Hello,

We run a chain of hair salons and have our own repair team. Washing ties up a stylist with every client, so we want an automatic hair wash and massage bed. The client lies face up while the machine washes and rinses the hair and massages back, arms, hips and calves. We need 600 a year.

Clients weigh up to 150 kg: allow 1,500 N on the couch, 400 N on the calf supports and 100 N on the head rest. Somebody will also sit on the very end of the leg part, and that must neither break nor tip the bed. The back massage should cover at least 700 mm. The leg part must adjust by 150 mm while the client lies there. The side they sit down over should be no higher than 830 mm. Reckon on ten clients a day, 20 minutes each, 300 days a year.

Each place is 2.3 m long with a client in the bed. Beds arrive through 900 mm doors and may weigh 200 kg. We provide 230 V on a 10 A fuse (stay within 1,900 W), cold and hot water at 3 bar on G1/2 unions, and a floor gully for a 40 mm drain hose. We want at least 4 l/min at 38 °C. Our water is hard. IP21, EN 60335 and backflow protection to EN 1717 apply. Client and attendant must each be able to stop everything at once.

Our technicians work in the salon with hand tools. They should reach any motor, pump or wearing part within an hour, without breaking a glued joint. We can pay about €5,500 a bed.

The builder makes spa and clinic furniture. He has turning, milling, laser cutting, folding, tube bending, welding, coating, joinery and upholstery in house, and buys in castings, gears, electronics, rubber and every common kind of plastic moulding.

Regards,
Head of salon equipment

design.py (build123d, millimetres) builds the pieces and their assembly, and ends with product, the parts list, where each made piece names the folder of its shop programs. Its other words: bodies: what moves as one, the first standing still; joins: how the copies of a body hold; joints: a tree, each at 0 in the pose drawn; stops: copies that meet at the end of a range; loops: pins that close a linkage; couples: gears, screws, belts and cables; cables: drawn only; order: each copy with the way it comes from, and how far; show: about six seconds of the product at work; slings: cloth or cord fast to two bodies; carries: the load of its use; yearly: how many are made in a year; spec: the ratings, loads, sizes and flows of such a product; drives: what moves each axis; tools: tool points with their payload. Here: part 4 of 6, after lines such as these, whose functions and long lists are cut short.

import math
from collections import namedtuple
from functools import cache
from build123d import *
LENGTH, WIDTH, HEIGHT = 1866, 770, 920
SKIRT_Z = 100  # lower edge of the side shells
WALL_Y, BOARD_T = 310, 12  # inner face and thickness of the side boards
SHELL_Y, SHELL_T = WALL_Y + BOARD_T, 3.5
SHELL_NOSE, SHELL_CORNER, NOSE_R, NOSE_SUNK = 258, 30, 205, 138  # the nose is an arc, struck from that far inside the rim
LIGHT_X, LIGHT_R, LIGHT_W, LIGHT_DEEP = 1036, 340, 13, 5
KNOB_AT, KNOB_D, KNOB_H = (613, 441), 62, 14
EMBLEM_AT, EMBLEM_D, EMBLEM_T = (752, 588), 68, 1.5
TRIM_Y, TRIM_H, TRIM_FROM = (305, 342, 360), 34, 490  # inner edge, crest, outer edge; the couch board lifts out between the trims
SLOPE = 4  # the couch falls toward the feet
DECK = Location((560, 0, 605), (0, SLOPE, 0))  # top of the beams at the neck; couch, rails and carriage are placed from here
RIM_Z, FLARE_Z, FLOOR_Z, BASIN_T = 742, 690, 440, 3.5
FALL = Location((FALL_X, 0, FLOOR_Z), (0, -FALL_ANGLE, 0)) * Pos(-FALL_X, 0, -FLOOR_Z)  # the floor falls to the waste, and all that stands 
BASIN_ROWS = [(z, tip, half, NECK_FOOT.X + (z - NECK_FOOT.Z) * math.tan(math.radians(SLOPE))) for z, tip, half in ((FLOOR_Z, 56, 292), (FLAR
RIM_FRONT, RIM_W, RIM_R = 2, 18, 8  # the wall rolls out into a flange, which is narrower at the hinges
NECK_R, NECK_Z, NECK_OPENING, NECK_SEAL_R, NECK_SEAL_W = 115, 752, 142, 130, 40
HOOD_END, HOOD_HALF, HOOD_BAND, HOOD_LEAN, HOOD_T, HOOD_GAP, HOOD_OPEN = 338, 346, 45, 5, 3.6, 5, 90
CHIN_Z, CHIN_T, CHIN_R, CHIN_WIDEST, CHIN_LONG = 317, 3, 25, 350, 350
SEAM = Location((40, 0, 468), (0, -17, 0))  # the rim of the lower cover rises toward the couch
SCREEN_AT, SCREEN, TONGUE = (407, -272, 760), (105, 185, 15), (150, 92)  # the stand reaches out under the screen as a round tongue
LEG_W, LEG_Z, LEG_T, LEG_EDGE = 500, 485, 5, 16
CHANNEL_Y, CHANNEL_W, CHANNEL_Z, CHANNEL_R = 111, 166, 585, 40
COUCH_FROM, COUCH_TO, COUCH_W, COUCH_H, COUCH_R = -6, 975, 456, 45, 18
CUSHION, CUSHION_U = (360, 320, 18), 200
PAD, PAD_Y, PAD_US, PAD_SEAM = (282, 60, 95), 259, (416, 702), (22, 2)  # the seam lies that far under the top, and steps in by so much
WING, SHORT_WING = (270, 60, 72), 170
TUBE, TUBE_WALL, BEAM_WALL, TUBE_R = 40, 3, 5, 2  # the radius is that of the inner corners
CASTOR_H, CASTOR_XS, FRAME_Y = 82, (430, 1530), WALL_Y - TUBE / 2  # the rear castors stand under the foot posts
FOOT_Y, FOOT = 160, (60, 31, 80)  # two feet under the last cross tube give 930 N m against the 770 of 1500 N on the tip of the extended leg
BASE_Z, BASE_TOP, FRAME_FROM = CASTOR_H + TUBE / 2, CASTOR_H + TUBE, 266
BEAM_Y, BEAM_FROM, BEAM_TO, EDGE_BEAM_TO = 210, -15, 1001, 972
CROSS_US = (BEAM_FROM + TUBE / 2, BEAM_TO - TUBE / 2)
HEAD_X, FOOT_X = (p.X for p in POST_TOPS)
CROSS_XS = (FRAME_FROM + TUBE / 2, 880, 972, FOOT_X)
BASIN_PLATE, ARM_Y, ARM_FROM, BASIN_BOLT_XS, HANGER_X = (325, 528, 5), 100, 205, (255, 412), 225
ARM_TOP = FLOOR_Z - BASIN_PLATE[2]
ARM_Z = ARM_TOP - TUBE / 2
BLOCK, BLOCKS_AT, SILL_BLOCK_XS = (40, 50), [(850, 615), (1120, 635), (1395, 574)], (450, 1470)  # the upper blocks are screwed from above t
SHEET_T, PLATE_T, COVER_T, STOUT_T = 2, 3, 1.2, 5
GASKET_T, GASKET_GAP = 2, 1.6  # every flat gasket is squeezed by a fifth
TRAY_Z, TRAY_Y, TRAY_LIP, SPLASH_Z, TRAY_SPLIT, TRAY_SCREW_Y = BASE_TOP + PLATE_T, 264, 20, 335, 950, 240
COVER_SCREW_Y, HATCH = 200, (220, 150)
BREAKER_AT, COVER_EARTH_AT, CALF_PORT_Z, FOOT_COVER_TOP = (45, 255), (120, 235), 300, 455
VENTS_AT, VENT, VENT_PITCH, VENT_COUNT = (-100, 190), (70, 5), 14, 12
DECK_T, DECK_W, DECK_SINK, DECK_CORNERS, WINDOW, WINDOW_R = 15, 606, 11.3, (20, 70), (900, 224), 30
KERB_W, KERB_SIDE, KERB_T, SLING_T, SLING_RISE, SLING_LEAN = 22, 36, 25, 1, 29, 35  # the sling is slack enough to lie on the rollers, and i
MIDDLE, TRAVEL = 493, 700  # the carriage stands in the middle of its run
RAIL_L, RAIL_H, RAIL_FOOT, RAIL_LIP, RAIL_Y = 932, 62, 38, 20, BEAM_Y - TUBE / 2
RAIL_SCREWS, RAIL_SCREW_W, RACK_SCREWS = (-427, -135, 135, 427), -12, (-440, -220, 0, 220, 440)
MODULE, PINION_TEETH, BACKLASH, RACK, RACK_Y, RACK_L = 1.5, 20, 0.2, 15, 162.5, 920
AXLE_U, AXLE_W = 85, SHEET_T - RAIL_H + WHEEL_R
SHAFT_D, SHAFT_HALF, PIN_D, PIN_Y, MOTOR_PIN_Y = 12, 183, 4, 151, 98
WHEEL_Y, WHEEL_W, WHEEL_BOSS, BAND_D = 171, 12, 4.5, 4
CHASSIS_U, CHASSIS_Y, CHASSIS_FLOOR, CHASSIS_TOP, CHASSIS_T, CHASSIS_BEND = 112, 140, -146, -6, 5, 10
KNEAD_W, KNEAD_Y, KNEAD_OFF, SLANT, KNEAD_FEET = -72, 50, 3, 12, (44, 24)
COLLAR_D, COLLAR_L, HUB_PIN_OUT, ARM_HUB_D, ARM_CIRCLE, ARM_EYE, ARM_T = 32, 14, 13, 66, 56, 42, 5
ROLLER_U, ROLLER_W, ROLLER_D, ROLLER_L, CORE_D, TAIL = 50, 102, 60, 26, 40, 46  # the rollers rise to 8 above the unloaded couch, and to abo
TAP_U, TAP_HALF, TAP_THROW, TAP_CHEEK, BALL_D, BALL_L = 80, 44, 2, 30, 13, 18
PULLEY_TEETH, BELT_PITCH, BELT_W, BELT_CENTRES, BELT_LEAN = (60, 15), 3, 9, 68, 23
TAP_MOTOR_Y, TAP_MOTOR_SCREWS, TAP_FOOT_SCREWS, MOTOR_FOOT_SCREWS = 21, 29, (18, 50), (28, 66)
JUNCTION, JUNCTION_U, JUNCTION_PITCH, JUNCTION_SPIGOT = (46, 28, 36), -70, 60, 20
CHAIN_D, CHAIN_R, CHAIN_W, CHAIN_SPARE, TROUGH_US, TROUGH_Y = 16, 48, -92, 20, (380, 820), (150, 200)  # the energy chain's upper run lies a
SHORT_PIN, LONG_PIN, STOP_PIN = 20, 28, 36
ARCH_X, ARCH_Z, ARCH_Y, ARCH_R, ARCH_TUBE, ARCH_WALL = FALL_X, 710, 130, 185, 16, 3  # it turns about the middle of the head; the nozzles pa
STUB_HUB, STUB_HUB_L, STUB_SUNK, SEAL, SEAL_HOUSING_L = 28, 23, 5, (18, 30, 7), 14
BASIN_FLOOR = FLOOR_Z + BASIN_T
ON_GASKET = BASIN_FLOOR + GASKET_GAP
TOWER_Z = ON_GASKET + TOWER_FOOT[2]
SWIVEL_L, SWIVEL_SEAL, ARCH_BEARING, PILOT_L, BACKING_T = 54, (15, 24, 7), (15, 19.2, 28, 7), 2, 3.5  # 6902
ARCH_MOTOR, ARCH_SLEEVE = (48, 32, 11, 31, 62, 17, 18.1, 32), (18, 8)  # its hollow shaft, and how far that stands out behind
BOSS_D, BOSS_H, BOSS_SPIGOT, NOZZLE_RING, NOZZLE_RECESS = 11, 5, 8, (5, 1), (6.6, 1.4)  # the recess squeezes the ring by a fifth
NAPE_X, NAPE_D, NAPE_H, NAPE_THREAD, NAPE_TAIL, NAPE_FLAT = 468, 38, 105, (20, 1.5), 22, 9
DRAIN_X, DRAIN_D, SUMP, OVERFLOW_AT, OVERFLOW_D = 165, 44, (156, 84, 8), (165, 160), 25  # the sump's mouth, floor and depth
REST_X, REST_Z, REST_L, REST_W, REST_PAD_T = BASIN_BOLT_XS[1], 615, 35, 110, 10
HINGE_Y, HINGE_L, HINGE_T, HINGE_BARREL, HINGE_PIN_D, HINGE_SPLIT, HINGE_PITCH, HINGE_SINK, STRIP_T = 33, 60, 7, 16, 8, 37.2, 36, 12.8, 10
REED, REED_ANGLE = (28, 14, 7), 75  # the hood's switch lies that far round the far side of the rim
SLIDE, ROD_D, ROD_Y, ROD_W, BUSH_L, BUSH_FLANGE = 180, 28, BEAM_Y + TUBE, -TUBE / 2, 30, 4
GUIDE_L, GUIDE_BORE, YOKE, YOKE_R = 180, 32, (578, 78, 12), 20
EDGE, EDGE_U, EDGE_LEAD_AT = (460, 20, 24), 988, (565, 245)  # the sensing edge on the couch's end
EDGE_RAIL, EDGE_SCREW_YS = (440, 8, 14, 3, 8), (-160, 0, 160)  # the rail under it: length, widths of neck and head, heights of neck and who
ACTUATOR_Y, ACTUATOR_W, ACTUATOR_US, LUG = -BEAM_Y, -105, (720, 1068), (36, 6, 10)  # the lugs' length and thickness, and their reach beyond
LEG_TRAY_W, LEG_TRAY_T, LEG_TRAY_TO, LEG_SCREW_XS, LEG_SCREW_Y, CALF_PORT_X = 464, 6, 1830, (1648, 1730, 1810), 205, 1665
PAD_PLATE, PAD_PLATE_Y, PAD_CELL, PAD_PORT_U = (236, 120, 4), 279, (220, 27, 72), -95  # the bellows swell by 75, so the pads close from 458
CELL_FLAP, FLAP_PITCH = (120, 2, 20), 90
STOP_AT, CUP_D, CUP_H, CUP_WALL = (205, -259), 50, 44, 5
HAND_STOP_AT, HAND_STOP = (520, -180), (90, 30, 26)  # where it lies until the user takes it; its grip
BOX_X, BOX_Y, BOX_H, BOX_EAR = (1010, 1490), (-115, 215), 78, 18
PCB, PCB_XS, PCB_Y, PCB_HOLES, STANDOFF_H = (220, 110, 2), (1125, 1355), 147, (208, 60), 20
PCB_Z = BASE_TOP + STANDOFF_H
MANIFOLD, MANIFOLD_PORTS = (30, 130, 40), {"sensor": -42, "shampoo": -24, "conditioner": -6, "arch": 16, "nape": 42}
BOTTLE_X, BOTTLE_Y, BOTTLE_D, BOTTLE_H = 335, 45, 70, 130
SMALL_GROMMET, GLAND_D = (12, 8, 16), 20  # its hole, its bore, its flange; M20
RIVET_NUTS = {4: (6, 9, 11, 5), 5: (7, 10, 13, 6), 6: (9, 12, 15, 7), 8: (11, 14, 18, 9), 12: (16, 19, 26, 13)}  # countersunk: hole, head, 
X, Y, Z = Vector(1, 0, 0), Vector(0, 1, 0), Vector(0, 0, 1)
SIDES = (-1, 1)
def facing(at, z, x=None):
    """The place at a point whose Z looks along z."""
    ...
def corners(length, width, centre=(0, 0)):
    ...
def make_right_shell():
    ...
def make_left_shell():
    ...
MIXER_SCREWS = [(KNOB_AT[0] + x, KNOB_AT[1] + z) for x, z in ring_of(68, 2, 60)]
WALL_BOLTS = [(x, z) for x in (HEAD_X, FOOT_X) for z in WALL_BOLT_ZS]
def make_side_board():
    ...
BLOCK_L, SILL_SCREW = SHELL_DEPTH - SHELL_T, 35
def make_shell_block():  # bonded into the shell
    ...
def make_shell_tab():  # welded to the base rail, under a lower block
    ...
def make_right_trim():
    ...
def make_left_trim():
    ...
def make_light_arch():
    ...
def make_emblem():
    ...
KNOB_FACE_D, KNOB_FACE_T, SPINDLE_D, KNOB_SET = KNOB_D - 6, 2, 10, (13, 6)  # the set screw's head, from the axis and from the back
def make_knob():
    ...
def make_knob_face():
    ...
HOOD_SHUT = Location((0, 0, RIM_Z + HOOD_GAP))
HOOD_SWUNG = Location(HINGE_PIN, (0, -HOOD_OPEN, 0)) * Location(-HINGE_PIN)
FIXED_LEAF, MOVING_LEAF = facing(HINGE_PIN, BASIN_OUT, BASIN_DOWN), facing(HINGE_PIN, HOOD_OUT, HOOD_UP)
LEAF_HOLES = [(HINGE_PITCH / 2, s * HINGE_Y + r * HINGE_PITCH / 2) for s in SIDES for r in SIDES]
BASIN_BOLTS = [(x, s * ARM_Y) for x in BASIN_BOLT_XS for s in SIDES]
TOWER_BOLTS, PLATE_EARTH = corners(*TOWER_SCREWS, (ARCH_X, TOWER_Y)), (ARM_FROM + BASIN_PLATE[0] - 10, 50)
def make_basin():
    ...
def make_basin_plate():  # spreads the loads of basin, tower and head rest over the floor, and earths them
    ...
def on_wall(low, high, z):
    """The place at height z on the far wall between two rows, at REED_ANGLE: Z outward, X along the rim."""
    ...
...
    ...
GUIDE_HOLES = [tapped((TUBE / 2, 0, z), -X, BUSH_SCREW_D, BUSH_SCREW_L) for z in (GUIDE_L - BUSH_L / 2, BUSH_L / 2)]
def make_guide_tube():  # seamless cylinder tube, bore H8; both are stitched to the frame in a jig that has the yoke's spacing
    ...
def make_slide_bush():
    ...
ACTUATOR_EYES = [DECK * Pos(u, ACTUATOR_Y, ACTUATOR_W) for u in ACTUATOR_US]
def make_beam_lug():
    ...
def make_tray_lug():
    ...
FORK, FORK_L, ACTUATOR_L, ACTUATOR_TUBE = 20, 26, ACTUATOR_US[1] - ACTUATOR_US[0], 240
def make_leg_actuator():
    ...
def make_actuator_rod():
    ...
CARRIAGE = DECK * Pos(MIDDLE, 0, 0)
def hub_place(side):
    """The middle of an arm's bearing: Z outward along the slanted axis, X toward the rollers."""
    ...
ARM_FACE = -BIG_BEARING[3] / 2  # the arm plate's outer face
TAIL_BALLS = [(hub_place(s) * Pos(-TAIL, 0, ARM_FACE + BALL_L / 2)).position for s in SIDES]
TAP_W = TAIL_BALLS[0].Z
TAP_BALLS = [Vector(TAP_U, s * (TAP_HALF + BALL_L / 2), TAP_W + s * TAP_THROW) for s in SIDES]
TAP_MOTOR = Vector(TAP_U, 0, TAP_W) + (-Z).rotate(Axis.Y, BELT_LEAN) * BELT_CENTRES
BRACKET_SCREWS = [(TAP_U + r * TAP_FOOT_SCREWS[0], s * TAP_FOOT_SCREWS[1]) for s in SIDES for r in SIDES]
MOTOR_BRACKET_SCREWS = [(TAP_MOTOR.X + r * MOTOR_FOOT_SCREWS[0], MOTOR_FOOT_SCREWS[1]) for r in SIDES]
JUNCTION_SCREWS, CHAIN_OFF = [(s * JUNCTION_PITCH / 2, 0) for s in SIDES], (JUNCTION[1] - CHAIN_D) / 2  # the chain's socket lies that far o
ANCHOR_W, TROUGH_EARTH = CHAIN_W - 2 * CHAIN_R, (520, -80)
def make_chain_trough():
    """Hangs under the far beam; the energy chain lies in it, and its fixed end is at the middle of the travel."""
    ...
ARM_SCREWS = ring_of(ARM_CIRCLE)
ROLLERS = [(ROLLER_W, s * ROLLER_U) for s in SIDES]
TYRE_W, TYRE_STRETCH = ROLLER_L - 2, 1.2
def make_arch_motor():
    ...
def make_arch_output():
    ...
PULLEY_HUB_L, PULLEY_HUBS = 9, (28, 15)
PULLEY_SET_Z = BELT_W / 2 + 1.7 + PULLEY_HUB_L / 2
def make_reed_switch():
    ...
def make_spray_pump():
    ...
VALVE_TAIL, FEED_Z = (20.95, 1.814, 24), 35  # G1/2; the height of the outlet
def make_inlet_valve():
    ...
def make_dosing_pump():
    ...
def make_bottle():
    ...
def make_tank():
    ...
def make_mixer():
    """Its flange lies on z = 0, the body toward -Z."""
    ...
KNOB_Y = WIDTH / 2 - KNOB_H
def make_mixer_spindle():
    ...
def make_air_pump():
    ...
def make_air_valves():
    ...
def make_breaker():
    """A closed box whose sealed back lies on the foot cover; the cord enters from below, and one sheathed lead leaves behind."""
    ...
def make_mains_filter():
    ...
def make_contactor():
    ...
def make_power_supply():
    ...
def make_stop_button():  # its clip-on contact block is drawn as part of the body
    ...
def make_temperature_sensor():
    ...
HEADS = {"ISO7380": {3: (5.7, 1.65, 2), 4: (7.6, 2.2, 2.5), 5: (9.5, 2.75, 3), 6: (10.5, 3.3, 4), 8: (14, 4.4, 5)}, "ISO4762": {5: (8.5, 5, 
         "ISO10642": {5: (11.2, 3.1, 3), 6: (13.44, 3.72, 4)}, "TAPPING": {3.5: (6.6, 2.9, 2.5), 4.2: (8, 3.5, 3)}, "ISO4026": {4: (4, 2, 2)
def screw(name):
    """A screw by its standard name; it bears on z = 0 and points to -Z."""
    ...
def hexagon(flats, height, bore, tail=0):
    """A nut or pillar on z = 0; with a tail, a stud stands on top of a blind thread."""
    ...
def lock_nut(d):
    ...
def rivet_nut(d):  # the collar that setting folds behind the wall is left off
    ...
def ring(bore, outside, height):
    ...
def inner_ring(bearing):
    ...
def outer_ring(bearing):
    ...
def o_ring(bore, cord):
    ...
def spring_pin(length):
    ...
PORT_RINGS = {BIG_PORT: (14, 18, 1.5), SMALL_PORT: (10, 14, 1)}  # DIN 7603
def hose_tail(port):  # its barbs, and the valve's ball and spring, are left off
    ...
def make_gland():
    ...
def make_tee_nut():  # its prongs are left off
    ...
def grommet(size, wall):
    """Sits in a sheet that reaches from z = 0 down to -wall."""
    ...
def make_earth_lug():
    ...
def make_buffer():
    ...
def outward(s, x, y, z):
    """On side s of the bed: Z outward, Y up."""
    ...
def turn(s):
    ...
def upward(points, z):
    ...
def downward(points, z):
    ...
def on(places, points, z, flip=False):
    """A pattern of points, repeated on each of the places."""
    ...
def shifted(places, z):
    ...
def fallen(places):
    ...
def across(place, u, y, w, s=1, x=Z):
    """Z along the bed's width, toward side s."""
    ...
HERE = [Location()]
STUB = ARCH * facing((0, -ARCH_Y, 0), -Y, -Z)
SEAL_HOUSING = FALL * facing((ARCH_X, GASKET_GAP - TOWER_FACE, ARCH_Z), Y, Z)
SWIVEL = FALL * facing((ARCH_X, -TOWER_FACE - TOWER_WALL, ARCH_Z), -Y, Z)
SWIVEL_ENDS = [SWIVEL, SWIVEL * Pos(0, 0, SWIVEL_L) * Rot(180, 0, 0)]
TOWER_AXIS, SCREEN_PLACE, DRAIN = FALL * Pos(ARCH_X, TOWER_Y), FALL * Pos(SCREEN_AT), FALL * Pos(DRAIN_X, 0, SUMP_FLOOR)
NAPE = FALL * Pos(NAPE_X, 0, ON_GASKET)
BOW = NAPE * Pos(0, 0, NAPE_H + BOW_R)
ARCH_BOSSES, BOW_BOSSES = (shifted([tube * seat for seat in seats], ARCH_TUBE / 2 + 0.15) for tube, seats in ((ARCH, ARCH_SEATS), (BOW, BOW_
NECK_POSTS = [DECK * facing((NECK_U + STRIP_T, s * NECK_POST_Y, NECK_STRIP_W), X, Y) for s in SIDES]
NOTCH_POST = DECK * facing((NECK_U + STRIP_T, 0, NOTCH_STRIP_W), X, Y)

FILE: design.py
BIG_PORTS = ([MANIFOLD_AT * facing(MANIFOLD_MOUTH, -Y)] + on([MANIFOLD_AT], [(0, MANIFOLD_PORTS[n]) for n in ("arch", "nape")], MANIFOLD[2])
             + on([NAPE], [(0, 0)], -NAPE_TAIL, True) + [SWIVEL * facing(SWIVEL_MOUTH + X * SPOT_FACE[1], -X)])
SMALL_PORTS = on([MANIFOLD_AT], [(0, MANIFOLD_PORTS[n]) for n in ("shampoo", "conditioner", "sensor")], MANIFOLD[2])
BIG_TAILS, SMALL_TAILS = shifted(BIG_PORTS, PORT_RINGS[BIG_PORT][2]), shifted(SMALL_PORTS, PORT_RINGS[SMALL_PORT][2])
SEAL_WASHER, WALL_WASHER, SUPPLY_WASHER, NYLON_WASHER = (8, 25, 2.5), (6.4, 18, 1.6), (4.3, 12, 1), (4.3, 9, 0.8)
BASIN_WASHERS = fallen(upward(BASIN_BOLTS[:2], BASIN_FLOOR) + upward(BASIN_BOLTS[2:], ON_GASKET + STOUT_T))
EARTHS = ([Location((x, y, TRAY_Z), -90) for x, y in TRAY_EARTHS] + [facing((FOOT_COVER * Pos(COVER_EARTH_AT)).position, -X, -Y)]
          + [across(DECK, TROUGH_EARTH[0], TROUGH_Y[1], TROUGH_EARTH[1], 1, -Z), FALL * facing((*PLATE_EARTH, ARM_TOP), -Z, -Y)])
EARTH_WALLS = [PLATE_T] * len(TRAY_EARTHS) + [SHEET_T, SHEET_T, BASIN_PLATE[2]]
BREAKER_PLACE = FOOT_COVER * Pos(*BREAKER_AT, SHEET_T)
HINGE_SCREW_Z = HINGE_T - HINGE_BARREL / 2 + (HEADS["ISO10642"][6][0] - HINGE_SINK) / 2
LEAVES = [FIXED_LEAF, HOOD_SWUNG * MOVING_LEAF]
FIXED_LEAVES = on([FIXED_LEAF * turn(-1)], [(0, s * HINGE_Y) for s in SIDES], -HINGE_BARREL / 2)
MIXER = outward(-1, KNOB_AT[0], WALL_Y, KNOB_AT[1])
KNOB = outward(-1, KNOB_AT[0], KNOB_Y, KNOB_AT[1])
STOP = DECK * Pos(*STOP_AT, DECK_T + CUP_H)
SLING = DECK * Pos(MIDDLE, 0, DECK_T + KERB_T)
LEG_END = DECK * facing((BEAM_TO, 0, ROD_W), X, Y)
FEET = [(FOOT_X, s * FOOT_Y) for s in SIDES]
JUNCTIONS = [across(CARRIAGE, JUNCTION_U, CHASSIS_Y + CHASSIS_T, CHAIN_W - CHAIN_OFF, 1, X), across(CARRIAGE, JUNCTION_U, TROUGH_Y[1] - SHEET_T, ANCHOR_W + CHAIN_OFF, -1, X)]
HUBS = [CARRIAGE * hub_place(s) for s in SIDES]
ROLLER_PLACES = on(HUBS, ROLLERS, ARM_FACE)
WHEELS = [across(CARRIAGE, r * AXLE_U, s * WHEEL_Y, AXLE_W, s) for r in SIDES for s in SIDES]
TRAVEL_BEARING = across(CARRIAGE, AXLE_U, -CHASSIS_Y, AXLE_W)
TRAVEL_FLANGES = [across(CARRIAGE, AXLE_U, s * CHASSIS_Y, AXLE_W, s) for s in SIDES]
TAP_HOUSINGS = [across(CARRIAGE, TAP_U, s * TAP_CHEEK, TAP_W, -s) for s in SIDES]
TAP_AXIS = across(CARRIAGE, TAP_U, 0, TAP_W)
TAP_DRIVE = across(CARRIAGE, TAP_MOTOR.X, TAP_MOTOR_Y, TAP_MOTOR.Z, -1, X)
PULLEYS = [TAP_AXIS, across(CARRIAGE, TAP_MOTOR.X, 0, TAP_MOTOR.Z, 1, -Z)]
RODS = [DECK * facing((ROD_FROM, s * ROD_Y, ROD_W), X, Z) for s in SIDES]
SILL_BLOCKS = [(x, SKIRT_Z + BLOCK[1] / 2) for x in SILL_BLOCK_XS]
SHELL_TABS = [Pos(x, s * (SHELL_Y + SILL_SCREW), SKIRT_Z - PLATE_T) * turn(s) for s in SIDES for x in SILL_BLOCK_XS]
HEATER_CLIP_XS, HEATER_Y, CLIP_ANGLE, CLIP_Z = (900, 1130), 297, 29, 514
SEAM_CLIP = Location((SHELL_NOSE + math.sqrt(NOSE_R**2 - NOSE_SUNK**2), NOSE_SUNK - SHELL_Y, CLIP_Z), -CLIP_ANGLE) * facing(-Y * NOSE_R, -Y, X)  # on the near shell's nose, for the screen's lead
PAD_PLATES = [DECK * Pos(u, s * PAD_PLATE_Y, DECK_T) * turn(s) for u in PAD_US for s in SIDES]
END_SWITCH_Y, END_SWITCH_W = RAIL_Y - RAIL_FOOT + 10, -RAIL_H - 9
HANGER_L = ARM_Z - TUBE / 2 - CHIN_Z - CHIN_T
BUFFER_US = (BEAM_FROM + TUBE, BEAM_TO - TUBE)

AT = {
    # frame
    "Base rail": [Pos(FRAME_FROM, s * FRAME_Y, BASE_Z) for s in SIDES],
    "Base cross": [Location((x, -CROSS_L / 2, BASE_Z), 90) for x in CROSS_XS[:-1]],
    "Foot cross": [Location((FOOT_X, -CROSS_L / 2, BASE_Z), 90)],
    "Head post": [facing((HEAD_X, s * FRAME_Y, BASE_TOP), -X, Z) for s in SIDES],
    "Foot post": [facing((FOOT_X, s * FRAME_Y, BASE_TOP), -X, Z) for s in SIDES],
    "Basin cross": [FALL * Location((HEAD_X, -CROSS_L / 2, ARM_Z), 90)],
    "Basin arm": [FALL * Pos(ARM_FROM, s * ARM_Y, ARM_Z) for s in SIDES],
    "Deck cross": [DECK * Location((u, -WALL_Y, -1.5 * TUBE), 90) for u in CROSS_US],
    "Beam": [DECK * Pos(BEAM_FROM, s * BEAM_Y, -TUBE / 2) for s in SIDES],
    "Edge beam": [DECK * Pos(BEAM_FROM, s * FRAME_Y, -TUBE / 2) for s in SIDES],
    "Pad plate": PAD_PLATES,
    "End plate": [LEG_END],
    "Neck post": NECK_POSTS,
    "Notch post": [NOTCH_POST],
    "Chain trough": [DECK],
    "Guide tube": shifted(RODS, GUIDE_U - ROD_FROM),
    "Beam lug": [across(ACTUATOR_EYES[0], 0, LUG[1] / 2, 0, -1, X)],
    "Shell tab": SHELL_TABS,
    "Castor": [Pos(x, s * FRAME_Y, CASTOR_H) * turn(-s) for x in CASTOR_XS for s in SIDES],
    "Castor nut": downward([(x, s * FRAME_Y) for x in CASTOR_XS for s in SIDES], CASTOR_H),
    "Levelling foot": upward(FEET, FOOT[1]),
    "Foot nut": downward(FEET, CASTOR_H),

    "Foot lock nut": downward(FEET, CASTOR_H),
    "Tray nut": upward(TRAY_SCREWS, BASE_TOP),
    "Front cover nut": [facing((FRAME_FROM, s * COVER_SCREW_Y, FRONT_SCREW_Z), -X) for s in SIDES],
    "Foot cover nut": on([FOOT_COVER], FOOT_COVER_SCREWS, 0),
    "Wall nut": [outward(s, x, WALL_Y, z) for s in SIDES for x, z in WALL_BOLTS],
    "Basin nut": fallen(upward(BASIN_BOLTS, ARM_TOP)),
    "Hanger nut": fallen(downward(HANGERS, ARM_TOP - TUBE)),
    "Couch nut": on([DECK], DECK_SCREWS, 0),
    "Buffer": [DECK * facing((u, s * (CHASSIS_Y + CHASSIS_T / 2), -1.5 * TUBE), r * X) for u, r in zip(BUFFER_US, SIDES) for s in SIDES],
    # water
    "Wet tray": HERE,
    "Tray screw": upward(TRAY_SCREWS, TRAY_Z),
    "Spray pump": [UNITS["Spray pump"][0]],
    "Inlet valve": [UNITS[n][0] for n in ("Hot valve", "Cold valve")],
    "Valve nut": on([UNITS[n][0] for n in ("Hot valve", "Cold valve")], [(0, 0)], -PLATE_T, True),
    "Dosing pump": [UNITS[n][0] for n in ("Shampoo pump", "Conditioner pump")],
    "Bottle rack": [UNITS["Bottle rack"][0]],
    "Bottle guard": [UNITS["Bottle guard"][0]],
    "Bottle": [Pos(BOTTLE_X, s * BOTTLE_Y, TRAY_Z) for s in SIDES],
    "Tank": [UNITS["Tank"][0]],
    "Wet nut": upward(WET_NUTS, TRAY_Z),
    "Wet screw": upward(WET_NUTS, TRAY_Z + SHEET_T),
    "Manifold": [MANIFOLD_AT],
    "Manifold screw": on([MANIFOLD_AT], MANIFOLD_FEET, -PLATE_T, True),
    "Big port ring": BIG_PORTS,
    "Small port ring": SMALL_PORTS,
    "Manifold tail": BIG_TAILS[:3],
    "Dosing valve": SMALL_TAILS[:2],
    "Temperature sensor": SMALL_TAILS[2:],
    "Mixer": [MIXER],
    "Mixer spindle": [MIXER],
    "Mixer screw": [outward(1, x, PLATE_T - WALL_Y, z) for x, z in MIXER_SCREWS],
    "Knob": [KNOB],
    "Knob screw": [KNOB * facing((0, -KNOB_SET[0], KNOB_SET[1]), -Y)],
    "Knob face": shifted([KNOB], KNOB_H - KNOB_FACE_T),
    # electrics and air
    "Dry tray": HERE,
    "Air pump": [UNITS["Air pump"][0]],
    "Air valves": [UNITS["Air valves"][0]],
    "Mains filter": [UNITS["Mains filter"][0]],
    "Contactor": [UNITS["Contactor"][0]],
    "Dry nut": upward(DRY_NUTS, TRAY_Z),
    "Dry screw": upward([p for p in DRY_NUTS if p not in BOX_SCREWS], TRAY_Z + SHEET_T),
    "Power supply": [SUPPLY_AT],
    "Supply washer": on([SUPPLY_AT], SUPPLY_FEET, -PLATE_T, True),
    "Supply screw": on([SUPPLY_AT], SUPPLY_FEET, -PLATE_T - SUPPLY_WASHER[2], True),
    "Standoff": upward(STANDOFFS, BASE_TOP),
    "Drive board": [Pos(x, PCB_Y, PCB_Z) for x in PCB_XS],
    "Board screw": upward(STANDOFFS, PCB_Z + PCB[2]),
    "Earth screw": [place * Pos(0, 0, -wall) * Rot(180, 0, 0) for place, wall in zip(EARTHS, EARTH_WALLS)],
    "Earth washer": EARTHS,
    "Earth lug": shifted(EARTHS, 0.8),
    "Earth nut": shifted(EARTHS, 1.6),
    "Cable comb": [outward(-1, BOX_MIDDLE[0], -BOX_Y[1] - COMB_T / 2, TRAY_Z)],
    "Box cover": HERE,
    "Box screw": upward(BOX_SCREWS, TRAY_Z + COVER_T),
    "Foot cover": [FOOT_COVER],
    "Vent hood": on([FOOT_COVER], [VENTS_AT], SHEET_T),
    "Foot cover screw": on([FOOT_COVER], FOOT_COVER_SCREWS, SHEET_T),
    "Cover grommet": on([FOOT_COVER], CALF_PORTS, SHEET_T),
    "Breaker": [BREAKER_PLACE],
    "Breaker screw": on([BREAKER_PLACE], BREAKER_SCREWS, SHEET_T),
    "Breaker nut": on([BREAKER_PLACE], BREAKER_SCREWS, -SHEET_T, True),
    "Cable clip": upward([(x, HEATER_Y) for x in HEATER_CLIP_XS], BASE_TOP) + [SEAM_CLIP],
    "Stop cup": on([STOP], [(0, 0)], -CUP_H, True),
    "Stop button": [STOP],
    "Stop button nut": shifted([STOP], -SHEET_T - 4),
    "Stop gland": [STOP * facing((CUP_D / 2, 0, -CUP_H - GLAND_Z), X, Y)],
    "Hand stop": [DECK * Pos(*HAND_STOP_AT, DECK_T + COUCH_H)],
    "Sensing edge": [DECK * Pos(EDGE_U, 0, DECK_T)],
    "Edge rail": [DECK * Pos(EDGE_U, 0, DECK_T)],
    "Edge screw": on([DECK], [(EDGE_U, y) for y in EDGE_SCREW_YS], 0, True),
    # basin
    "Basin": HERE,
    "Basin plate": [FALL * Pos(0, 0, ARM_TOP)],
    "Basin washer": BASIN_WASHERS,
    "Basin bolt": shifted(BASIN_WASHERS[:2], SEAL_WASHER[2]),
    "Rest bolt": shifted(BASIN_WASHERS[2:], SEAL_WASHER[2]),
    "Rest gasket": fallen(upward(BASIN_BOLTS[2:], BASIN_FLOOR)),
    "Head rest": [FALL],
    "Head pad": [FALL * Pos(REST_X, 0, REST_Z)],
    "Neck seal": [Location((NECK_WALL, 0, NECK_Z), (0, SLOPE, 0)) * facing((0, 0, 0), X, Y)],
    "Neck strip": shifted([*NECK_POSTS, NOTCH_POST * Rot(0, 0, -90)], -STRIP_T),
    "Neck screw": on(NECK_POSTS, NECK_SCREWS, NECK_POST_T) + on([NOTCH_POST], NOTCH_SCREWS, NECK_POST_T),
    "Waste": [DRAIN],
    "Trap": [DRAIN],
    "Trap bowl": [DRAIN],
    "Drain cuff": shifted([DRAIN], -BOWL_DEEP - CUFF[1]),
    "Drain clamp": shifted([DRAIN], -BOWL_DEEP - SPIGOT[1] / 2),
    "Overflow pipe": fallen(upward([OVERFLOW_AT], BASIN_FLOOR)),
    "Overflow nut": fallen(downward([OVERFLOW_AT], FLOOR_Z)),
    "Nape gasket": shifted([NAPE], -GASKET_GAP),
    "Nape rose": [NAPE],
    "Nape bow": [BOW],
    "Bow plug": [BOW * facing(end, way) for end, way in zip(BOW_ENDS, BOW_WAYS)],
    "Bow boss": BOW_BOSSES,
    "Nape ring": shifted(BOW_BOSSES, BOSS_H + NOZZLE_RELIEF[0] / 2),
    "Nape nozzle": shifted(BOW_BOSSES, BOSS_H),
    "Nape nut": fallen(downward([(NAPE_X, 0)], ARM_TOP)),
    "Nape tail": BIG_TAILS[3:4],
    "Tower gasket": shifted([TOWER_AXIS], BASIN_FLOOR) + shifted([TOWER_AXIS], LID_Z),
    "Tower foot": shifted([TOWER_AXIS], ON_GASKET) + on([TOWER_AXIS], [(0, 0)], LID_Z, True),
    "Tower tube": shifted([TOWER_AXIS], TOWER_Z),
    "Tower screw": fallen(downward(TOWER_BOLTS, ARM_TOP)),
    "Head sensor": [FALL * facing((ARCH_X + SENSOR_AT[0] - 4, -TOWER_FACE, SENSOR_AT[1]), Y, X)],
    "Screen stand": [FALL],
    "Lid screw": fallen(upward(TOWER_BOLTS, SCREEN_AT[2])),
    "Screen case": [SCREEN_PLACE],
    "Screen glass": [SCREEN_PLACE],
    "Screen screw": on([SCREEN_PLACE], SCREEN_SCREWS, -STOUT_T, True),
    "Hanger": fallen(upward(HANGERS, CHIN_Z + CHIN_T)),
    "Hanger washer": fallen(downward(HANGERS, CHIN_Z)),
    "Hanger screw": fallen(downward(HANGERS, CHIN_Z - 1.6)),
    "Lower cover": [SEAM],
    "Seam bead": [SEAM],
    "Front cover": HERE,
    "Lower cover screw": fallen(downward(CHIN_SCREWS, CHIN_Z - COVER_T)),
    "Lower cover nut": fallen(upward(CHIN_SCREWS, CHIN_Z + CHIN_T)),
    "Front cover screw": [facing((FRAME_FROM - COVER_T, s * COVER_SCREW_Y, FRONT_SCREW_Z), -X) for s in SIDES],
    # spray arch
    "Arch tube": [ARCH],
    "Feed stub": [STUB],
    "Arch plug": on([STUB], [(0, 0)], -STUB_HUB_L / 2, True) + [ARCH * facing(ARCH_END, Z)],
    "Arch pin": [STUB * facing((0, 0, STUB_PIN), -X)],
    "Nozzle boss": ARCH_BOSSES,
    "Arch ring": shifted(ARCH_BOSSES, BOSS_H + NOZZLE_RELIEF[0] / 2),
    "Arch nozzle": shifted(ARCH_BOSSES, BOSS_H),
    "Housing gasket": shifted([SEAL_HOUSING], -GASKET_GAP),
    "Seal housing": [SEAL_HOUSING],
    "Shaft seal": shifted([SEAL_HOUSING], SEAL_FROM),
    "Arch bearing outer": shifted(SWIVEL_ENDS, PILOT_L),
    "Arch bearing inner": shifted(SWIVEL_ENDS, PILOT_L),
    "Seal housing washer": on([SEAL_HOUSING], FLANGE_HOLES, SEAL_HOUSING_L),
    "Seal housing screw": on([SEAL_HOUSING], FLANGE_HOLES, SEAL_HOUSING_L + NYLON_WASHER[2]),
    "Swivel block": [SWIVEL],
    "Swivel seal": shifted(SWIVEL_ENDS, SWIVEL_SEAL_FROM),
    "Backing ring": shifted(SWIVEL_ENDS, SWIVEL_SEAT),
    "Swivel tail": BIG_TAILS[4:],
    "Arch motor": SWIVEL_ENDS[1:],
    "Arch output": on([STUB], [(0, 0)], STUB_WALL + SWIVEL_L, True),
    "Arch motor screw": on(SWIVEL_ENDS[1:], FLANGE_HOLES, -ARCH_MOTOR[1], True),
    # hood
    "Hood": [HOOD_SWUNG * HOOD_SHUT],
    "Hood seal": [HOOD_SWUNG * HOOD_SHUT],
    "Face seal": [HOOD_SWUNG * HOOD_SHUT],
    "Fixed leaf": FIXED_LEAVES,
    "Hinge pin": FIXED_LEAVES,
    "Moving leaf": on(LEAVES[1:], [(0, s * HINGE_Y) for s in SIDES], -HINGE_BARREL / 2),
    "Hinge strip": [leaf * Pos(HINGE_PITCH / 2, 0, -HINGE_BARREL / 2 - wall - STRIP_T) for leaf, wall in zip(LEAVES, (STRIP_T + BASIN_T, HOOD_T))],
    "Hinge pad": on(LEAVES[:1], [(HINGE_PITCH / 2, 0)], -HINGE_BARREL / 2 - STRIP_T),
    "Basin hinge screw": on(LEAVES[:1], LEAF_HOLES, HINGE_SCREW_Z),
    "Hood hinge screw": on(LEAVES[1:], LEAF_HOLES, HINGE_SCREW_Z),
    "Hood switch": [on_wall(*[(z, RIM_FRONT, BASIN_ROWS[-1][2] + RIM_W) for z in (0, 1)], RIM_Z - BASIN_T) * Pos(0, 0, -REED[1] / 2) * Rot(-90, 0, 0)],  # under the flange
    "Hood magnet": [HOOD_SWUNG * HOOD_SHUT * on_wall((0, 0, HOOD_HALF), (HOOD_BAND, HOOD_LEAN, HOOD_HALF - HOOD_LEAN), 8)],
    # sides
    "Side board": [outward(-1, 0, WALL_Y, 0), outward(-1, 0, -SHELL_Y, 0)],
    "Wall washer": [outward(s, x, SHELL_Y, z) for s in SIDES for x, z in WALL_BOLTS],
    "Wall bolt": [outward(s, x, SHELL_Y + WALL_WASHER[2], z) for s in SIDES for x, z in WALL_BOLTS],
    "Right shell": [outward(-1, 0, SHELL_Y, 0)],
    "Left shell": [outward(1, 0, SHELL_Y, 0)],
    "Shell block": [outward(s, x, SHELL_Y, z) for s in SIDES for x, z in BLOCKS_AT + SILL_BLOCKS],
    "Block screw": [outward(-s, x, -WALL_Y, z) for s in SIDES for x, z in BLOCKS_AT],
    "Sill screw": on(SHELL_TABS, [(0, 0)], 0, True),
    "Light arch": [outward(s, LIGHT_X, WIDTH / 2 - LIGHT_DEEP, SKIRT_Z) for s in SIDES],
    "Emblem": [outward(s, EMBLEM_AT[0], WIDTH / 2, EMBLEM_AT[1]) for s in SIDES],
    "Right trim": [outward(-1, 0, TRIM_Y[1], 0)],
    "Left trim": [outward(1, 0, TRIM_Y[1], 0)],
    # couch
    "Couch board": [DECK],
    "Couch screw": on([DECK], DECK_SCREWS, DECK_T),
    "Kerb": shifted([SLING], -KERB_T),
    "Couch foam": [DECK * Pos(COUCH_U, 0, DECK_T)],
    "Couch cover": [DECK * Pos(COUCH_U, 0, DECK_T)],
    "Wear cloth": [SLING],
    "Sling clamp": shifted([SLING * turn(s) for s in SIDES], SLING_T),
    "Sling screw": on([SLING], SLING_SCREWS, SLING_T + SHEET_T),
    "Sling bolt": on([SLING], SLING_BOLTS, SLING_T + SHEET_T),
    "Sling nut": on([SLING], SLING_BOLTS, -KERB_T - DECK_T, True),
    "Back cushion": [DECK * Pos(CUSHION_U, 0, DECK_T + COUCH_H)],
    "Shoulder wing": [DECK * Pos(WING[0] / 2, PAD_Y, DECK_T)],
    "Short wing": [DECK * Pos(SHORT_WING / 2, -PAD_Y, DECK_T)],
    "Pad cell": on([DECK], [(u, -PAD_PORT_Y) for u in PAD_US], DECK_T + CELL_LIFT),
    "Far pad cell": on([DECK], [(u, PAD_PORT_Y) for u in PAD_US], DECK_T + CELL_LIFT),
    "Pad screw": [plate * facing((x, -PAD_PLATE[2] - CELL_FLAP[1], z), -Y) for plate in PAD_PLATES for x, z in FLAP_SCREWS],
    "Side pad": on(PAD_PLATES, [(0, PAD_Y - PAD_PLATE_Y)], PAD_LIFT),
    # leg unit
    "Leg tray": HERE,
    "Leg yoke": shifted([LEG_END], YOKE_U - BEAM_TO),
    "Bellows": shifted([LEG_END], SHEET_T),
    "Tray lug": [across(Pos(ACTUATOR_EYES[1].position), 0, LUG[1] / 2, 0, -1, X)],
    "Slide rod": RODS,
    "Stop pin": [place * facing((0, 0, STOP_U - ROD_FROM), -X) for place in RODS],
    "Slide bush": shifted(RODS, GUIDE_U + GUIDE_L - ROD_FROM) + on(RODS, [(0, 0)], GUIDE_U - ROD_FROM, True),
    "Bush screw": [guide * facing(hole.at, -hole.along) for guide in shifted(RODS, GUIDE_U - ROD_FROM) for hole in GUIDE_HOLES],
    "Leg actuator": ACTUATOR_EYES[:1],
    "Actuator rod": ACTUATOR_EYES[1:],
    "Actuator bolt": [across(eye, 0, -FORK / 2, 0, -1) for eye in ACTUATOR_EYES],
    "Actuator nut": [across(eye, 0, FORK / 2, 0) for eye in ACTUATOR_EYES],
    "Leg shell": HERE,
    "Leg nut": downward(LEG_SCREWS, LEG_Z),
    "Leg screw": downward(LEG_SCREWS, LEG_Z - LEG_TRAY_T),
    "Calf cell": [Pos(0, s * CHANNEL_Y, CHANNEL_Z) for s in SIDES],
    "Cell nut": upward(CELL_SCREWS, CHANNEL_Z),
    "Cell screw": upward(CELL_SCREWS, CHANNEL_Z + CELL_WEB),
    "Calf liner": [Pos(0, s * CHANNEL_Y, CHANNEL_Z) for s in SIDES],
    # rails and carriage
    "Rail": [CARRIAGE * Pos(0, s * RAIL_Y, 0) * turn(s) for s in SIDES],
    "Rail screw": [across(CARRIAGE, u, s * (RAIL_Y - SHEET_T), RAIL_SCREW_W, -s) for s in SIDES for u in RAIL_SCREWS],
    "Rack": [CARRIAGE * Pos(0, s * RACK_Y, SHEET_T - RAIL_H) for s in SIDES],
    "Rack screw": on([CARRIAGE], [(u, s * RACK_Y) for s in SIDES for u in RACK_SCREWS], -RAIL_H, True),
    "End switch": on([CARRIAGE], [(s * TRAVEL / 2, END_SWITCH_Y) for s in SIDES], -RAIL_H, True),
    "Carriage magnet": [across(CARRIAGE, 0, CHASSIS_Y + CHASSIS_T, END_SWITCH_W, 1, X)],
    "Chassis": [CARRIAGE],
    "Cross shaft": [across(CARRIAGE, r * AXLE_U, 0, AXLE_W, 1, -Z) for r in SIDES],
    "Axle collar": [across(CARRIAGE, -AXLE_U, s * CHASSIS_Y, AXLE_W, s, -Z) for s in SIDES],
    "Collar pin": [CARRIAGE * Pos(-AXLE_U, s * PIN_Y, AXLE_W) for s in SIDES],
    "Pinion": [across(CARRIAGE, AXLE_U, s * CHASSIS_Y, AXLE_W, s, -Z) for s in SIDES],
    "Pinion pin": [CARRIAGE * Pos(AXLE_U, y, AXLE_W) for y in (-PIN_Y, PIN_Y, MOTOR_PIN_Y)],
    "Guide wheel": WHEELS,
    "Wheel band": shifted(WHEELS, WHEEL_W / 2),
    "Bearing housing": [TRAVEL_BEARING] + TAP_HOUSINGS,
    "Bearing outer": [TRAVEL_BEARING] + TAP_HOUSINGS,
    "Bearing inner": [TRAVEL_BEARING] + TAP_HOUSINGS,
    "Travel motor": TRAVEL_FLANGES[1:],
    "Travel output": [across(CARRIAGE, AXLE_U, CHASSIS_Y, AXLE_W, 1, -Z)],
    "Travel screw": on(TRAVEL_FLANGES, FLANGE_HOLES, CHASSIS_T),
    "Knead motor": [CARRIAGE * Pos(0, 0, KNEAD_W)],
    "Knead output": [CARRIAGE * Pos(0, 0, KNEAD_W)],
    "Knead screw": on([CARRIAGE], corners(*KNEAD_FEET), CHASSIS_FLOOR - CHASSIS_T, True),
    "Slant hub": HUBS,
    "Hub pin": [CARRIAGE * facing((0, s * (KNEAD_Y + HUB_PIN_OUT), KNEAD_W), X) for s in SIDES],
    "Hub circlip": shifted(HUBS, ARM_FACE - 1.2),
    "Arm bearing inner": shifted(HUBS, ARM_FACE),
    "Arm bearing outer": shifted(HUBS, ARM_FACE),
    "Arm hub": shifted(HUBS, ARM_FACE),
    "Arm plate": shifted(HUBS, ARM_FACE - ARM_T),
    "Arm screw": on(HUBS, ARM_SCREWS, ARM_FACE - ARM_T, True),
    "Roller core": ROLLER_PLACES,
    "Roller tyre": shifted(ROLLER_PLACES, ROLLER_L - TYRE_W / 2),
    "Roller screw": ROLLER_PLACES,
    "Roller nut": on(HUBS, ROLLERS, ARM_FACE - ARM_T, True),
    "Tap bracket": [CARRIAGE * Pos(TAP_U, s * TAP_CHEEK, CHASSIS_FLOOR) * turn(s) for s in SIDES],
    "Bracket screw": on([CARRIAGE], BRACKET_SCREWS, CHASSIS_FLOOR - CHASSIS_T, True) + on([CARRIAGE], MOTOR_BRACKET_SCREWS, CHASSIS_FLOOR - CHASSIS_T - PLATE_T, True),
    "Bracket nut": on([CARRIAGE], BRACKET_SCREWS, CHASSIS_FLOOR + PLATE_T) + on([CARRIAGE], MOTOR_BRACKET_SCREWS, CHASSIS_FLOOR),
    "Tap housing screw": on(TAP_HOUSINGS, FLANGE_HOLES, -PLATE_T, True),
    "Tap shaft": [TAP_AXIS],
    "Tap circlip": [across(CARRIAGE, TAP_U, s * TAP_CHEEK, TAP_W, s) for s in SIDES],
    "Big pulley": PULLEYS[:1],
    "Small pulley": PULLEYS[1:],
    "Big set screw": [PULLEYS[0] * facing((PULLEY_HUBS[0] / 2, 0, PULLEY_SET_Z), X)],
    "Small set screw": [PULLEYS[1] * facing((PULLEY_HUBS[1] / 2, 0, PULLEY_SET_Z), X)],
    "Belt": [across(CARRIAGE, TAP_U, 0, TAP_W, 1, (-Z).rotate(Axis.Y, BELT_LEAN))],
    "Motor bracket": [CARRIAGE * Pos(TAP_MOTOR.X, 0, 0)],
    "Tap motor": [TAP_DRIVE],
    "Tap rotor": [TAP_DRIVE],
    "Tap motor screw": on([TAP_DRIVE], [(s * TAP_MOTOR_SCREWS / 2, 0) for s in SIDES], PLATE_T),
    "Link": [CARRIAGE * facing(a, (b - a).cross(Y).cross(b - a), b - a) for a, b in zip(TAP_BALLS, TAIL_BALLS)],
    "Link ball": [across(CARRIAGE, *ball, s) for ball, s in zip(TAP_BALLS, SIDES)] + on(HUBS, [(-TAIL, 0)], ARM_FACE + BALL_L / 2),
    "Junction box": JUNCTIONS,
    "Junction screw": on(JUNCTIONS[:1], JUNCTION_SCREWS, -CHASSIS_T, True) + on(JUNCTIONS[1:], JUNCTION_SCREWS, -SHEET_T, True),
    "Junction nut": on(JUNCTIONS, JUNCTION_SCREWS, SHEET_T),
}
PLUGGED = [(tube, k, end) for tube, ends in (("Base rail", (0, 1)), ("Edge beam", (0, 1)), ("Basin arm", (0,))) for k in (0, 1) for end in ends]
AT["Tube plug"] = [AT[tube][k] * facing((end * TUBES[tube.lower()][0], 0, 0), SIDES[end] * X, Z) for tube, k, end in PLUGGED]
AT["Beam plug"] = [beam * facing((0, 0, 0), -X, Z) for beam in AT["Beam"]]
AT["Link screw"] = shifted(AT["Link ball"], BALL_L / 2)

# Every screw that has no lock nut is set with threadlocker, unless it runs in wood or plastic, clamps a sheet cover or carries earth. Those in or under the water are stainless.
SCREW_SIZES = {
    "ISO7380 M3x6": "Board screw",
    "ISO7380 M4x6": "Pad screw", "ISO7380 M4x8": "Supply screw, Tap motor screw", "ISO7380 M4x10": "Lower cover screw, Tap housing screw", "ISO7380 M4x20": "Edge screw", "ISO7380 M4x40": "Arch motor screw",
    "ISO7380 M4x12": "Dry screw, Box screw, Earth screw, Breaker screw, Cell screw, Arm screw, Junction screw, Travel screw",
    "ISO7380 M4x8 A2": "Manifold screw", "ISO7380 M4x10 A2": "Screen screw", "ISO7380 M4x12 A2": "Wet screw", "ISO7380 M4x25 A2": "Seal housing screw",
    "ISO7380 M5x8": "Rail screw", "ISO7380 M5x12": "Knead screw", "ISO7380 M5x16": "Foot cover screw, Front cover screw, Bracket screw", "ISO7380 M5x20": "Leg screw", "ISO7380 M5x40": "Sling bolt",
    "ISO7380 M5x16 A2": "Tray screw, Tower screw", "ISO4762 M5x25": "Link screw", "ISO10642 M5x30": "Couch screw", "ISO10642 M5x12 A2": "Lid screw", "ISO4762 M6x30": "Actuator bolt",
    "ISO7380 M6x12": "Hanger screw", "ISO7380 M6x30": "Wall bolt", "ISO10642 M6x16 A2": "Neck screw", "ISO10642 M6x20 A2": "Hood hinge screw", "ISO10642 M6x30 A2": "Basin hinge screw",
    "ISO7380 M8x30 A2": "Basin bolt", "ISO7380 M8x35 A2": "Rest bolt",
    "ISO4026 M4x5": "Small set screw, Bush screw", "ISO4026 M4x8": "Big set screw, Knob screw",
    "TAPPING 3.5x9.5": "Rack screw", "TAPPING 4.2x13": "Mixer screw", "TAPPING 4.2x32": "Block screw, Sill screw", "TAPPING 4.2x38": "Sling screw",
}
SCREWS = {name: size for size, names in SCREW_SIZES.items() for name in names.split(", ")}


def copies(name, piece=None):
    """The piece at each of its places; a screw needs only its name."""
    piece = screw(SCREWS[name]) if piece is None else piece
    return [place * piece for place in AT[name]]


if __name__ == "__main__":
    assembly = Compound(children=[
        *copies("Base rail", make_base_rail()),  # Base rail
        *copies("Base cross", make_base_cross()),  # Base cross
        *copies("Foot cross", make_foot_cross()),  # Foot cross
        *copies("Head post", make_head_post()),  # Head post
        *copies("Foot post", make_foot_post()),  # Foot post
        *copies("Basin cross", make_basin_cross()),  # Basin cross
        *copies("Basin arm", make_basin_arm()),  # Basin arm
        *copies("Deck cross", make_deck_cross()),  # Deck cross
        *copies("Beam", make_beam()),  # Beam
        *copies("Edge beam", make_edge_beam()),  # Edge beam
        *copies("Pad plate", make_pad_plate()),  # Pad plate
        *copies("End plate", make_end_plate()),  # End plate
        *copies("Neck post", make_neck_post()),  # Neck post
        *copies("Notch post", make_notch_post()),  # Notch post
        *copies("Chain trough", make_chain_trough()),  # Chain trough
        *copies("Guide tube", make_guide_tube()),  # Guide tube
        *copies("Beam lug", make_beam_lug()),  # Beam lug
        *copies("Shell tab", make_shell_tab()),  # Shell tab
        *copies("Castor", make_castor()),  # Castor
        *copies("Castor nut", rivet_nut(12)),  # Castor nut
        *copies("Levelling foot", make_levelling_foot()),  # Levelling foot
        *copies("Foot nut", rivet_nut(12)),  # Foot nut
        *copies("Foot lock nut", hexagon(18, 10.8, 12)),  # Foot lock nut
        *copies("Tray nut", rivet_nut(5)),  # Tray nut
        *copies("Front cover nut", rivet_nut(5)),  # Front cover nut
        *copies("Foot cover nut", rivet_nut(5)),  # Foot cover nut
        *copies("Wall nut", rivet_nut(6)),  # Wall nut
        *copies("Basin nut", rivet_nut(8)),  # Basin nut
        *copies("Hanger nut", rivet_nut(6)),  # Hanger nut
        *copies("Couch nut", rivet_nut(5)),  # Couch nut
        *copies("Buffer", make_buffer()),  # Buffer
        *copies("Wet tray", make_wet_tray()),  # Wet tray
        *copies("Tray screw"),  # Tray screw
        *copies("Spray pump", make_spray_pump()),  # Spray pump
        *copies("Inlet valve", make_inlet_valve()),  # Inlet valve
        *copies("Valve nut", hexagon(26, 6, VALVE_TAIL[0])),  # Valve nut
        *copies("Dosing pump", make_dosing_pump()),  # Dosing pump
        *copies("Bottle rack", make_bottle_rack()),  # Bottle rack
        *copies("Bottle guard", make_bottle_guard()),  # Bottle guard
        *copies("Bottle", make_bottle()),  # Bottle
        *copies("Tank", make_tank()),  # Tank
        *copies("Wet nut", rivet_nut(4)),  # Wet nut
        *copies("Wet screw"),  # Wet screw
        *copies("Manifold", make_manifold()),  # Manifold
        *copies("Manifold screw"),  # Manifold screw
        *copies("Big port ring", ring(*PORT_RINGS[BIG_PORT])),  # Big port ring
        *copies("Small port ring", ring(*PORT_RINGS[SMALL_PORT])),  # Small port ring
        *copies("Manifold tail", hose_tail(BIG_PORT)),  # Manifold tail
        *copies("Dosing valve", hose_tail(SMALL_PORT)),  # Dosing valve
        *copies("Temperature sensor", make_temperature_sensor()),  # Temperature sensor
        *copies("Mixer", make_mixer()),  # Mixer
        *copies("Mixer spindle", make_mixer_spindle()),  # Mixer spindle
        *copies("Mixer screw"),  # Mixer screw
        *copies("Knob", make_knob()),  # Knob
        *copies("Knob screw"),  # Knob screw
        *copies("Knob face", make_knob_face()),  # Knob face
        *copies("Dry tray", make_dry_tray()),  # Dry tray
        *copies("Air pump", make_air_pump()),  # Air pump
        *copies("Air valves", make_air_valves()),  # Air valves
        *copies("Mains filter", make_mains_filter()),  # Mains filter
        *copies("Contactor", make_contactor()),  # Contactor
        *copies("Dry nut", rivet_nut(4)),  # Dry nut
        *copies("Dry screw"),  # Dry screw
        *copies("Power supply", make_power_supply()),  # Power supply
        *copies("Supply washer", ring(*SUPPLY_WASHER)),  # Supply washer
        *copies("Supply screw"),  # Supply screw
        *copies("Standoff", ring(3, 4.2, STANDOFF_H)),  # Standoff
        *copies("Drive board", make_drive_board()),  # Drive board
        *copies("Board screw"),  # Board screw
        *copies("Earth screw"),  # Earth screw
        *copies("Earth washer", ring(4.3, 8, 0.8)),  # Earth washer
        *copies("Earth lug", make_earth_lug()),  # Earth lug
        *copies("Earth nut", lock_nut(4)),  # Earth nut
        *copies("Cable comb", make_cable_comb()),  # Cable comb
        *copies("Box cover", make_box_cover()),  # Box cover
        *copies("Box screw"),  # Box screw
        *copies("Foot cover", make_foot_cover()),  # Foot cover
        *copies("Vent hood", make_vent_hood()),  # Vent hood
        *copies("Foot cover screw"),  # Foot cover screw
        *copies("Cover grommet", grommet(SMALL_GROMMET, SHEET_T)),  # Cover grommet
        *copies("Breaker", make_breaker()),  # Breaker
        *copies("Breaker screw"),  # Breaker screw
        *copies("Breaker nut", lock_nut(4)),  # Breaker nut
        *copies("Cable clip", make_cable_clip()),  # Cable clip
        *copies("Stop cup", make_stop_cup()),  # Stop cup
        *copies("Stop button", make_stop_button()),  # Stop button
        *copies("Stop button nut", ring(16, 20, 4)),  # Stop button nut
        *copies("Stop gland", make_gland()),  # Stop gland
        *copies("Hand stop", make_hand_stop()),  # Hand stop
        *copies("Sensing edge", make_sensing_edge()),  # Sensing edge
        *copies("Edge rail", make_edge_rail()),  # Edge rail
        *copies("Edge screw"),  # Edge screw
        *copies("Basin", make_basin()),  # Basin
        *copies("Basin plate", make_basin_plate()),  # Basin plate
        *copies("Basin washer", ring(*SEAL_WASHER)),  # Basin washer
        *copies("Basin bolt"),  # Basin bolt
        *copies("Rest bolt"),  # Rest bolt
        *copies("Rest gasket", make_rest_gasket()),  # Rest gasket
        *copies("Head rest", make_head_rest()),  # Head rest
        *copies("Head pad", make_head_pad()),  # Head pad
        *copies("Neck seal", make_neck_seal()),  # Neck seal
        *copies("Neck strip", make_hinge_strip()),  # Neck strip
        *copies("Neck screw"),  # Neck screw
        *copies("Waste", make_waste()),  # Waste
        *copies("Trap", make_trap()),  # Trap
        *copies("Trap bowl", make_trap_bowl()),  # Trap bowl
        *copies("Drain cuff", ring(SPIGOT[0], *CUFF)),  # Drain cuff
        *copies("Drain clamp", make_drain_clamp()),  # Drain clamp
        *copies("Overflow pipe", make_overflow_pipe()),  # Overflow pipe
        *copies("Overflow nut", hexagon(32, 8, OVERFLOW_D - 1)),  # Overflow nut
        *copies("Nape gasket", make_nape_gasket()),  # Nape gasket
        *copies("Nape rose", make_nape_rose()),  # Nape rose
        *copies("Nape bow", make_nape_bow()),  # Nape bow
        *copies("Bow plug", make_arch_plug()),  # Bow plug
        *copies("Bow boss", make_nozzle_boss()),  # Bow boss
        *copies("Nape ring", o_ring(*NOZZLE_RING)),  # Nape ring
        *copies("Nape nozzle", make_nozzle()),  # Nape nozzle
        *copies("Nape nut", hexagon(30, 10, NAPE_THREAD[0])),  # Nape nut
        *copies("Nape tail", hose_tail(BIG_PORT)),  # Nape tail
        *copies("Tower gasket", make_tower_gasket()),  # Tower gasket
        *copies("Tower foot", make_tower_foot()),  # Tower foot
        *copies("Tower tube", make_tower_tube()),  # Tower tube
        *copies("Tower screw"),  # Tower screw
        *copies("Head sensor", make_reed_switch()),  # Head sensor
        *copies("Screen stand", make_screen_stand()),  # Screen stand
        *copies("Lid screw"),  # Lid screw
        *copies("Screen case", make_screen_case()),  # Screen case
        *copies("Screen glass", make_screen_glass()),  # Screen glass
        *copies("Screen screw"),  # Screen screw
        *copies("Hanger", hexagon(10, HANGER_L, 6, RIVET_NUTS[6][2])),  # Hanger
        *copies("Hanger washer", ring(6.4, 12, 1.6)),  # Hanger washer
        *copies("Hanger screw"),  # Hanger screw
        *copies("Lower cover", make_lower_cover()),  # Lower cover
        *copies("Seam bead", make_seam_bead()),  # Seam bead
        *copies("Front cover", make_front_cover()),  # Front cover
        *copies("Lower cover screw"),  # Lower cover screw
        *copies("Lower cover nut", lock_nut(4)),  # Lower cover nut
        *copies("Front cover screw"),  # Front cover screw
        *copies("Arch tube", make_arch_tube()),  # Arch tube
        *copies("Feed stub", make_feed_stub()),  # Feed stub
        *copies("Arch plug", make_arch_plug()),  # Arch plug
        *copies("Arch pin", spring_pin(SHORT_PIN)),  # Arch pin
        *copies("Nozzle boss", make_nozzle_boss()),  # Nozzle boss
        *copies("Arch ring", o_ring(*NOZZLE_RING)),  # Arch ring
        *copies("Arch nozzle", make_nozzle()),  # Arch nozzle
        *copies("Housing gasket", make_housing_gasket()),  # Housing gasket
        *copies("Seal housing", make_seal_housing()),  # Seal housing
        *copies("Shaft seal", ring(*SEAL)),  # Shaft seal
        *copies("Arch bearing outer", outer_ring(ARCH_BEARING)),  # Arch bearing outer
        *copies("Arch bearing inner", inner_ring(ARCH_BEARING)),  # Arch bearing inner
        *copies("Seal housing washer", ring(*NYLON_WASHER)),  # Seal housing washer
        *copies("Seal housing screw"),  # Seal housing screw
        *copies("Swivel block", make_swivel_block()),  # Swivel block
        *copies("Swivel seal", ring(*SWIVEL_SEAL)),  # Swivel seal
        *copies("Backing ring", make_backing_ring()),  # Backing ring
        *copies("Swivel tail", hose_tail(BIG_PORT)),  # Swivel tail
        *copies("Arch motor", make_arch_motor()),  # Arch motor
        *copies("Arch output", make_arch_output()),  # Arch output
        *copies("Arch motor screw"),  # Arch motor screw
        *copies("Hood", make_hood()),  # Hood
        *copies("Hood seal", make_hood_seal()),  # Hood seal
        *copies("Face seal", make_face_seal()),  # Face seal
        *copies("Fixed leaf", make_fixed_leaf()),  # Fixed leaf
        *copies("Hinge pin", make_hinge_pin()),  # Hinge pin
        *copies("Moving leaf", make_moving_leaf()),  # Moving leaf
        *copies("Hinge strip", make_hinge_strip()),  # Hinge strip
        *copies("Hinge pad", make_hinge_pad()),  # Hinge pad
        *copies("Basin hinge screw"),  # Basin hinge screw
        *copies("Hood hinge screw"),  # Hood hinge screw
        *copies("Hood switch", make_reed_switch()),  # Hood switch
        *copies("Hood magnet", make_reed_switch()),  # Hood magnet
        *copies("Side board", make_side_board()),  # Side board
        *copies("Wall washer", ring(*WALL_WASHER)),  # Wall washer
        *copies("Wall bolt"),  # Wall bolt
        *copies("Right shell", make_right_shell()),  # Right shell
        *copies("Left shell", make_left_shell()),  # Left shell
        *copies("Shell block", make_shell_block()),  # Shell block
        *copies("Block screw"),  # Block screw
        *copies("Sill screw"),  # Sill screw
        *copies("Light arch", make_light_arch()),  # Light arch
        *copies("Emblem", make_emblem()),  # Emblem
        *copies("Right trim", make_right_trim()),  # Right trim
        *copies("Left trim", make_left_trim()),  # Left trim
        *copies("Couch board", make_couch_board()),  # Couch board
        *copies("Couch screw"),  # Couch screw
        *copies("Kerb", make_kerb()),  # Kerb
        *copies("Couch foam", make_couch_foam()),  # Couch foam
        *copies("Couch cover", make_couch_cover()),  # Couch cover
        *copies("Wear cloth", make_wear_cloth()),  # Wear cloth
        *copies("Sling clamp", make_sling_clamp()),  # Sling clamp
        *copies("Sling screw"),  # Sling screw
        *copies("Sling bolt"),  # Sling bolt
        *copies("Sling nut", make_tee_nut()),  # Sling nut
        *copies("Back cushion", make_back_cushion()),  # Back cushion
        *copies("Shoulder wing", make_shoulder_wing()),  # Shoulder wing
        *copies("Short wing", make_short_wing()),  # Short wing
        *copies("Pad cell", make_pad_cell(-1)),  # Pad cell
        *copies("Far pad cell", make_pad_cell(1)),  # Far pad cell
        *copies("Pad screw"),  # Pad screw
        *copies("Side pad", make_side_pad()),  # Side pad
        *copies("Leg tray", make_leg_tray()),  # Leg tray
        *copies("Leg yoke", make_leg_yoke()),  # Leg yoke
        *copies("Bellows", make_bellows()),  # Bellows
        *copies("Tray lug", make_tray_lug()),  # Tray lug
        *copies("Slide rod", make_slide_rod()),  # Slide rod
        *copies("Stop pin", spring_pin(STOP_PIN)),  # Stop pin
        *copies("Slide bush", make_slide_bush()),  # Slide bush
        *copies("Bush screw"),  # Bush screw
        *copies("Leg actuator", make_leg_actuator()),  # Leg actuator
        *copies("Actuator rod", make_actuator_rod()),  # Actuator rod
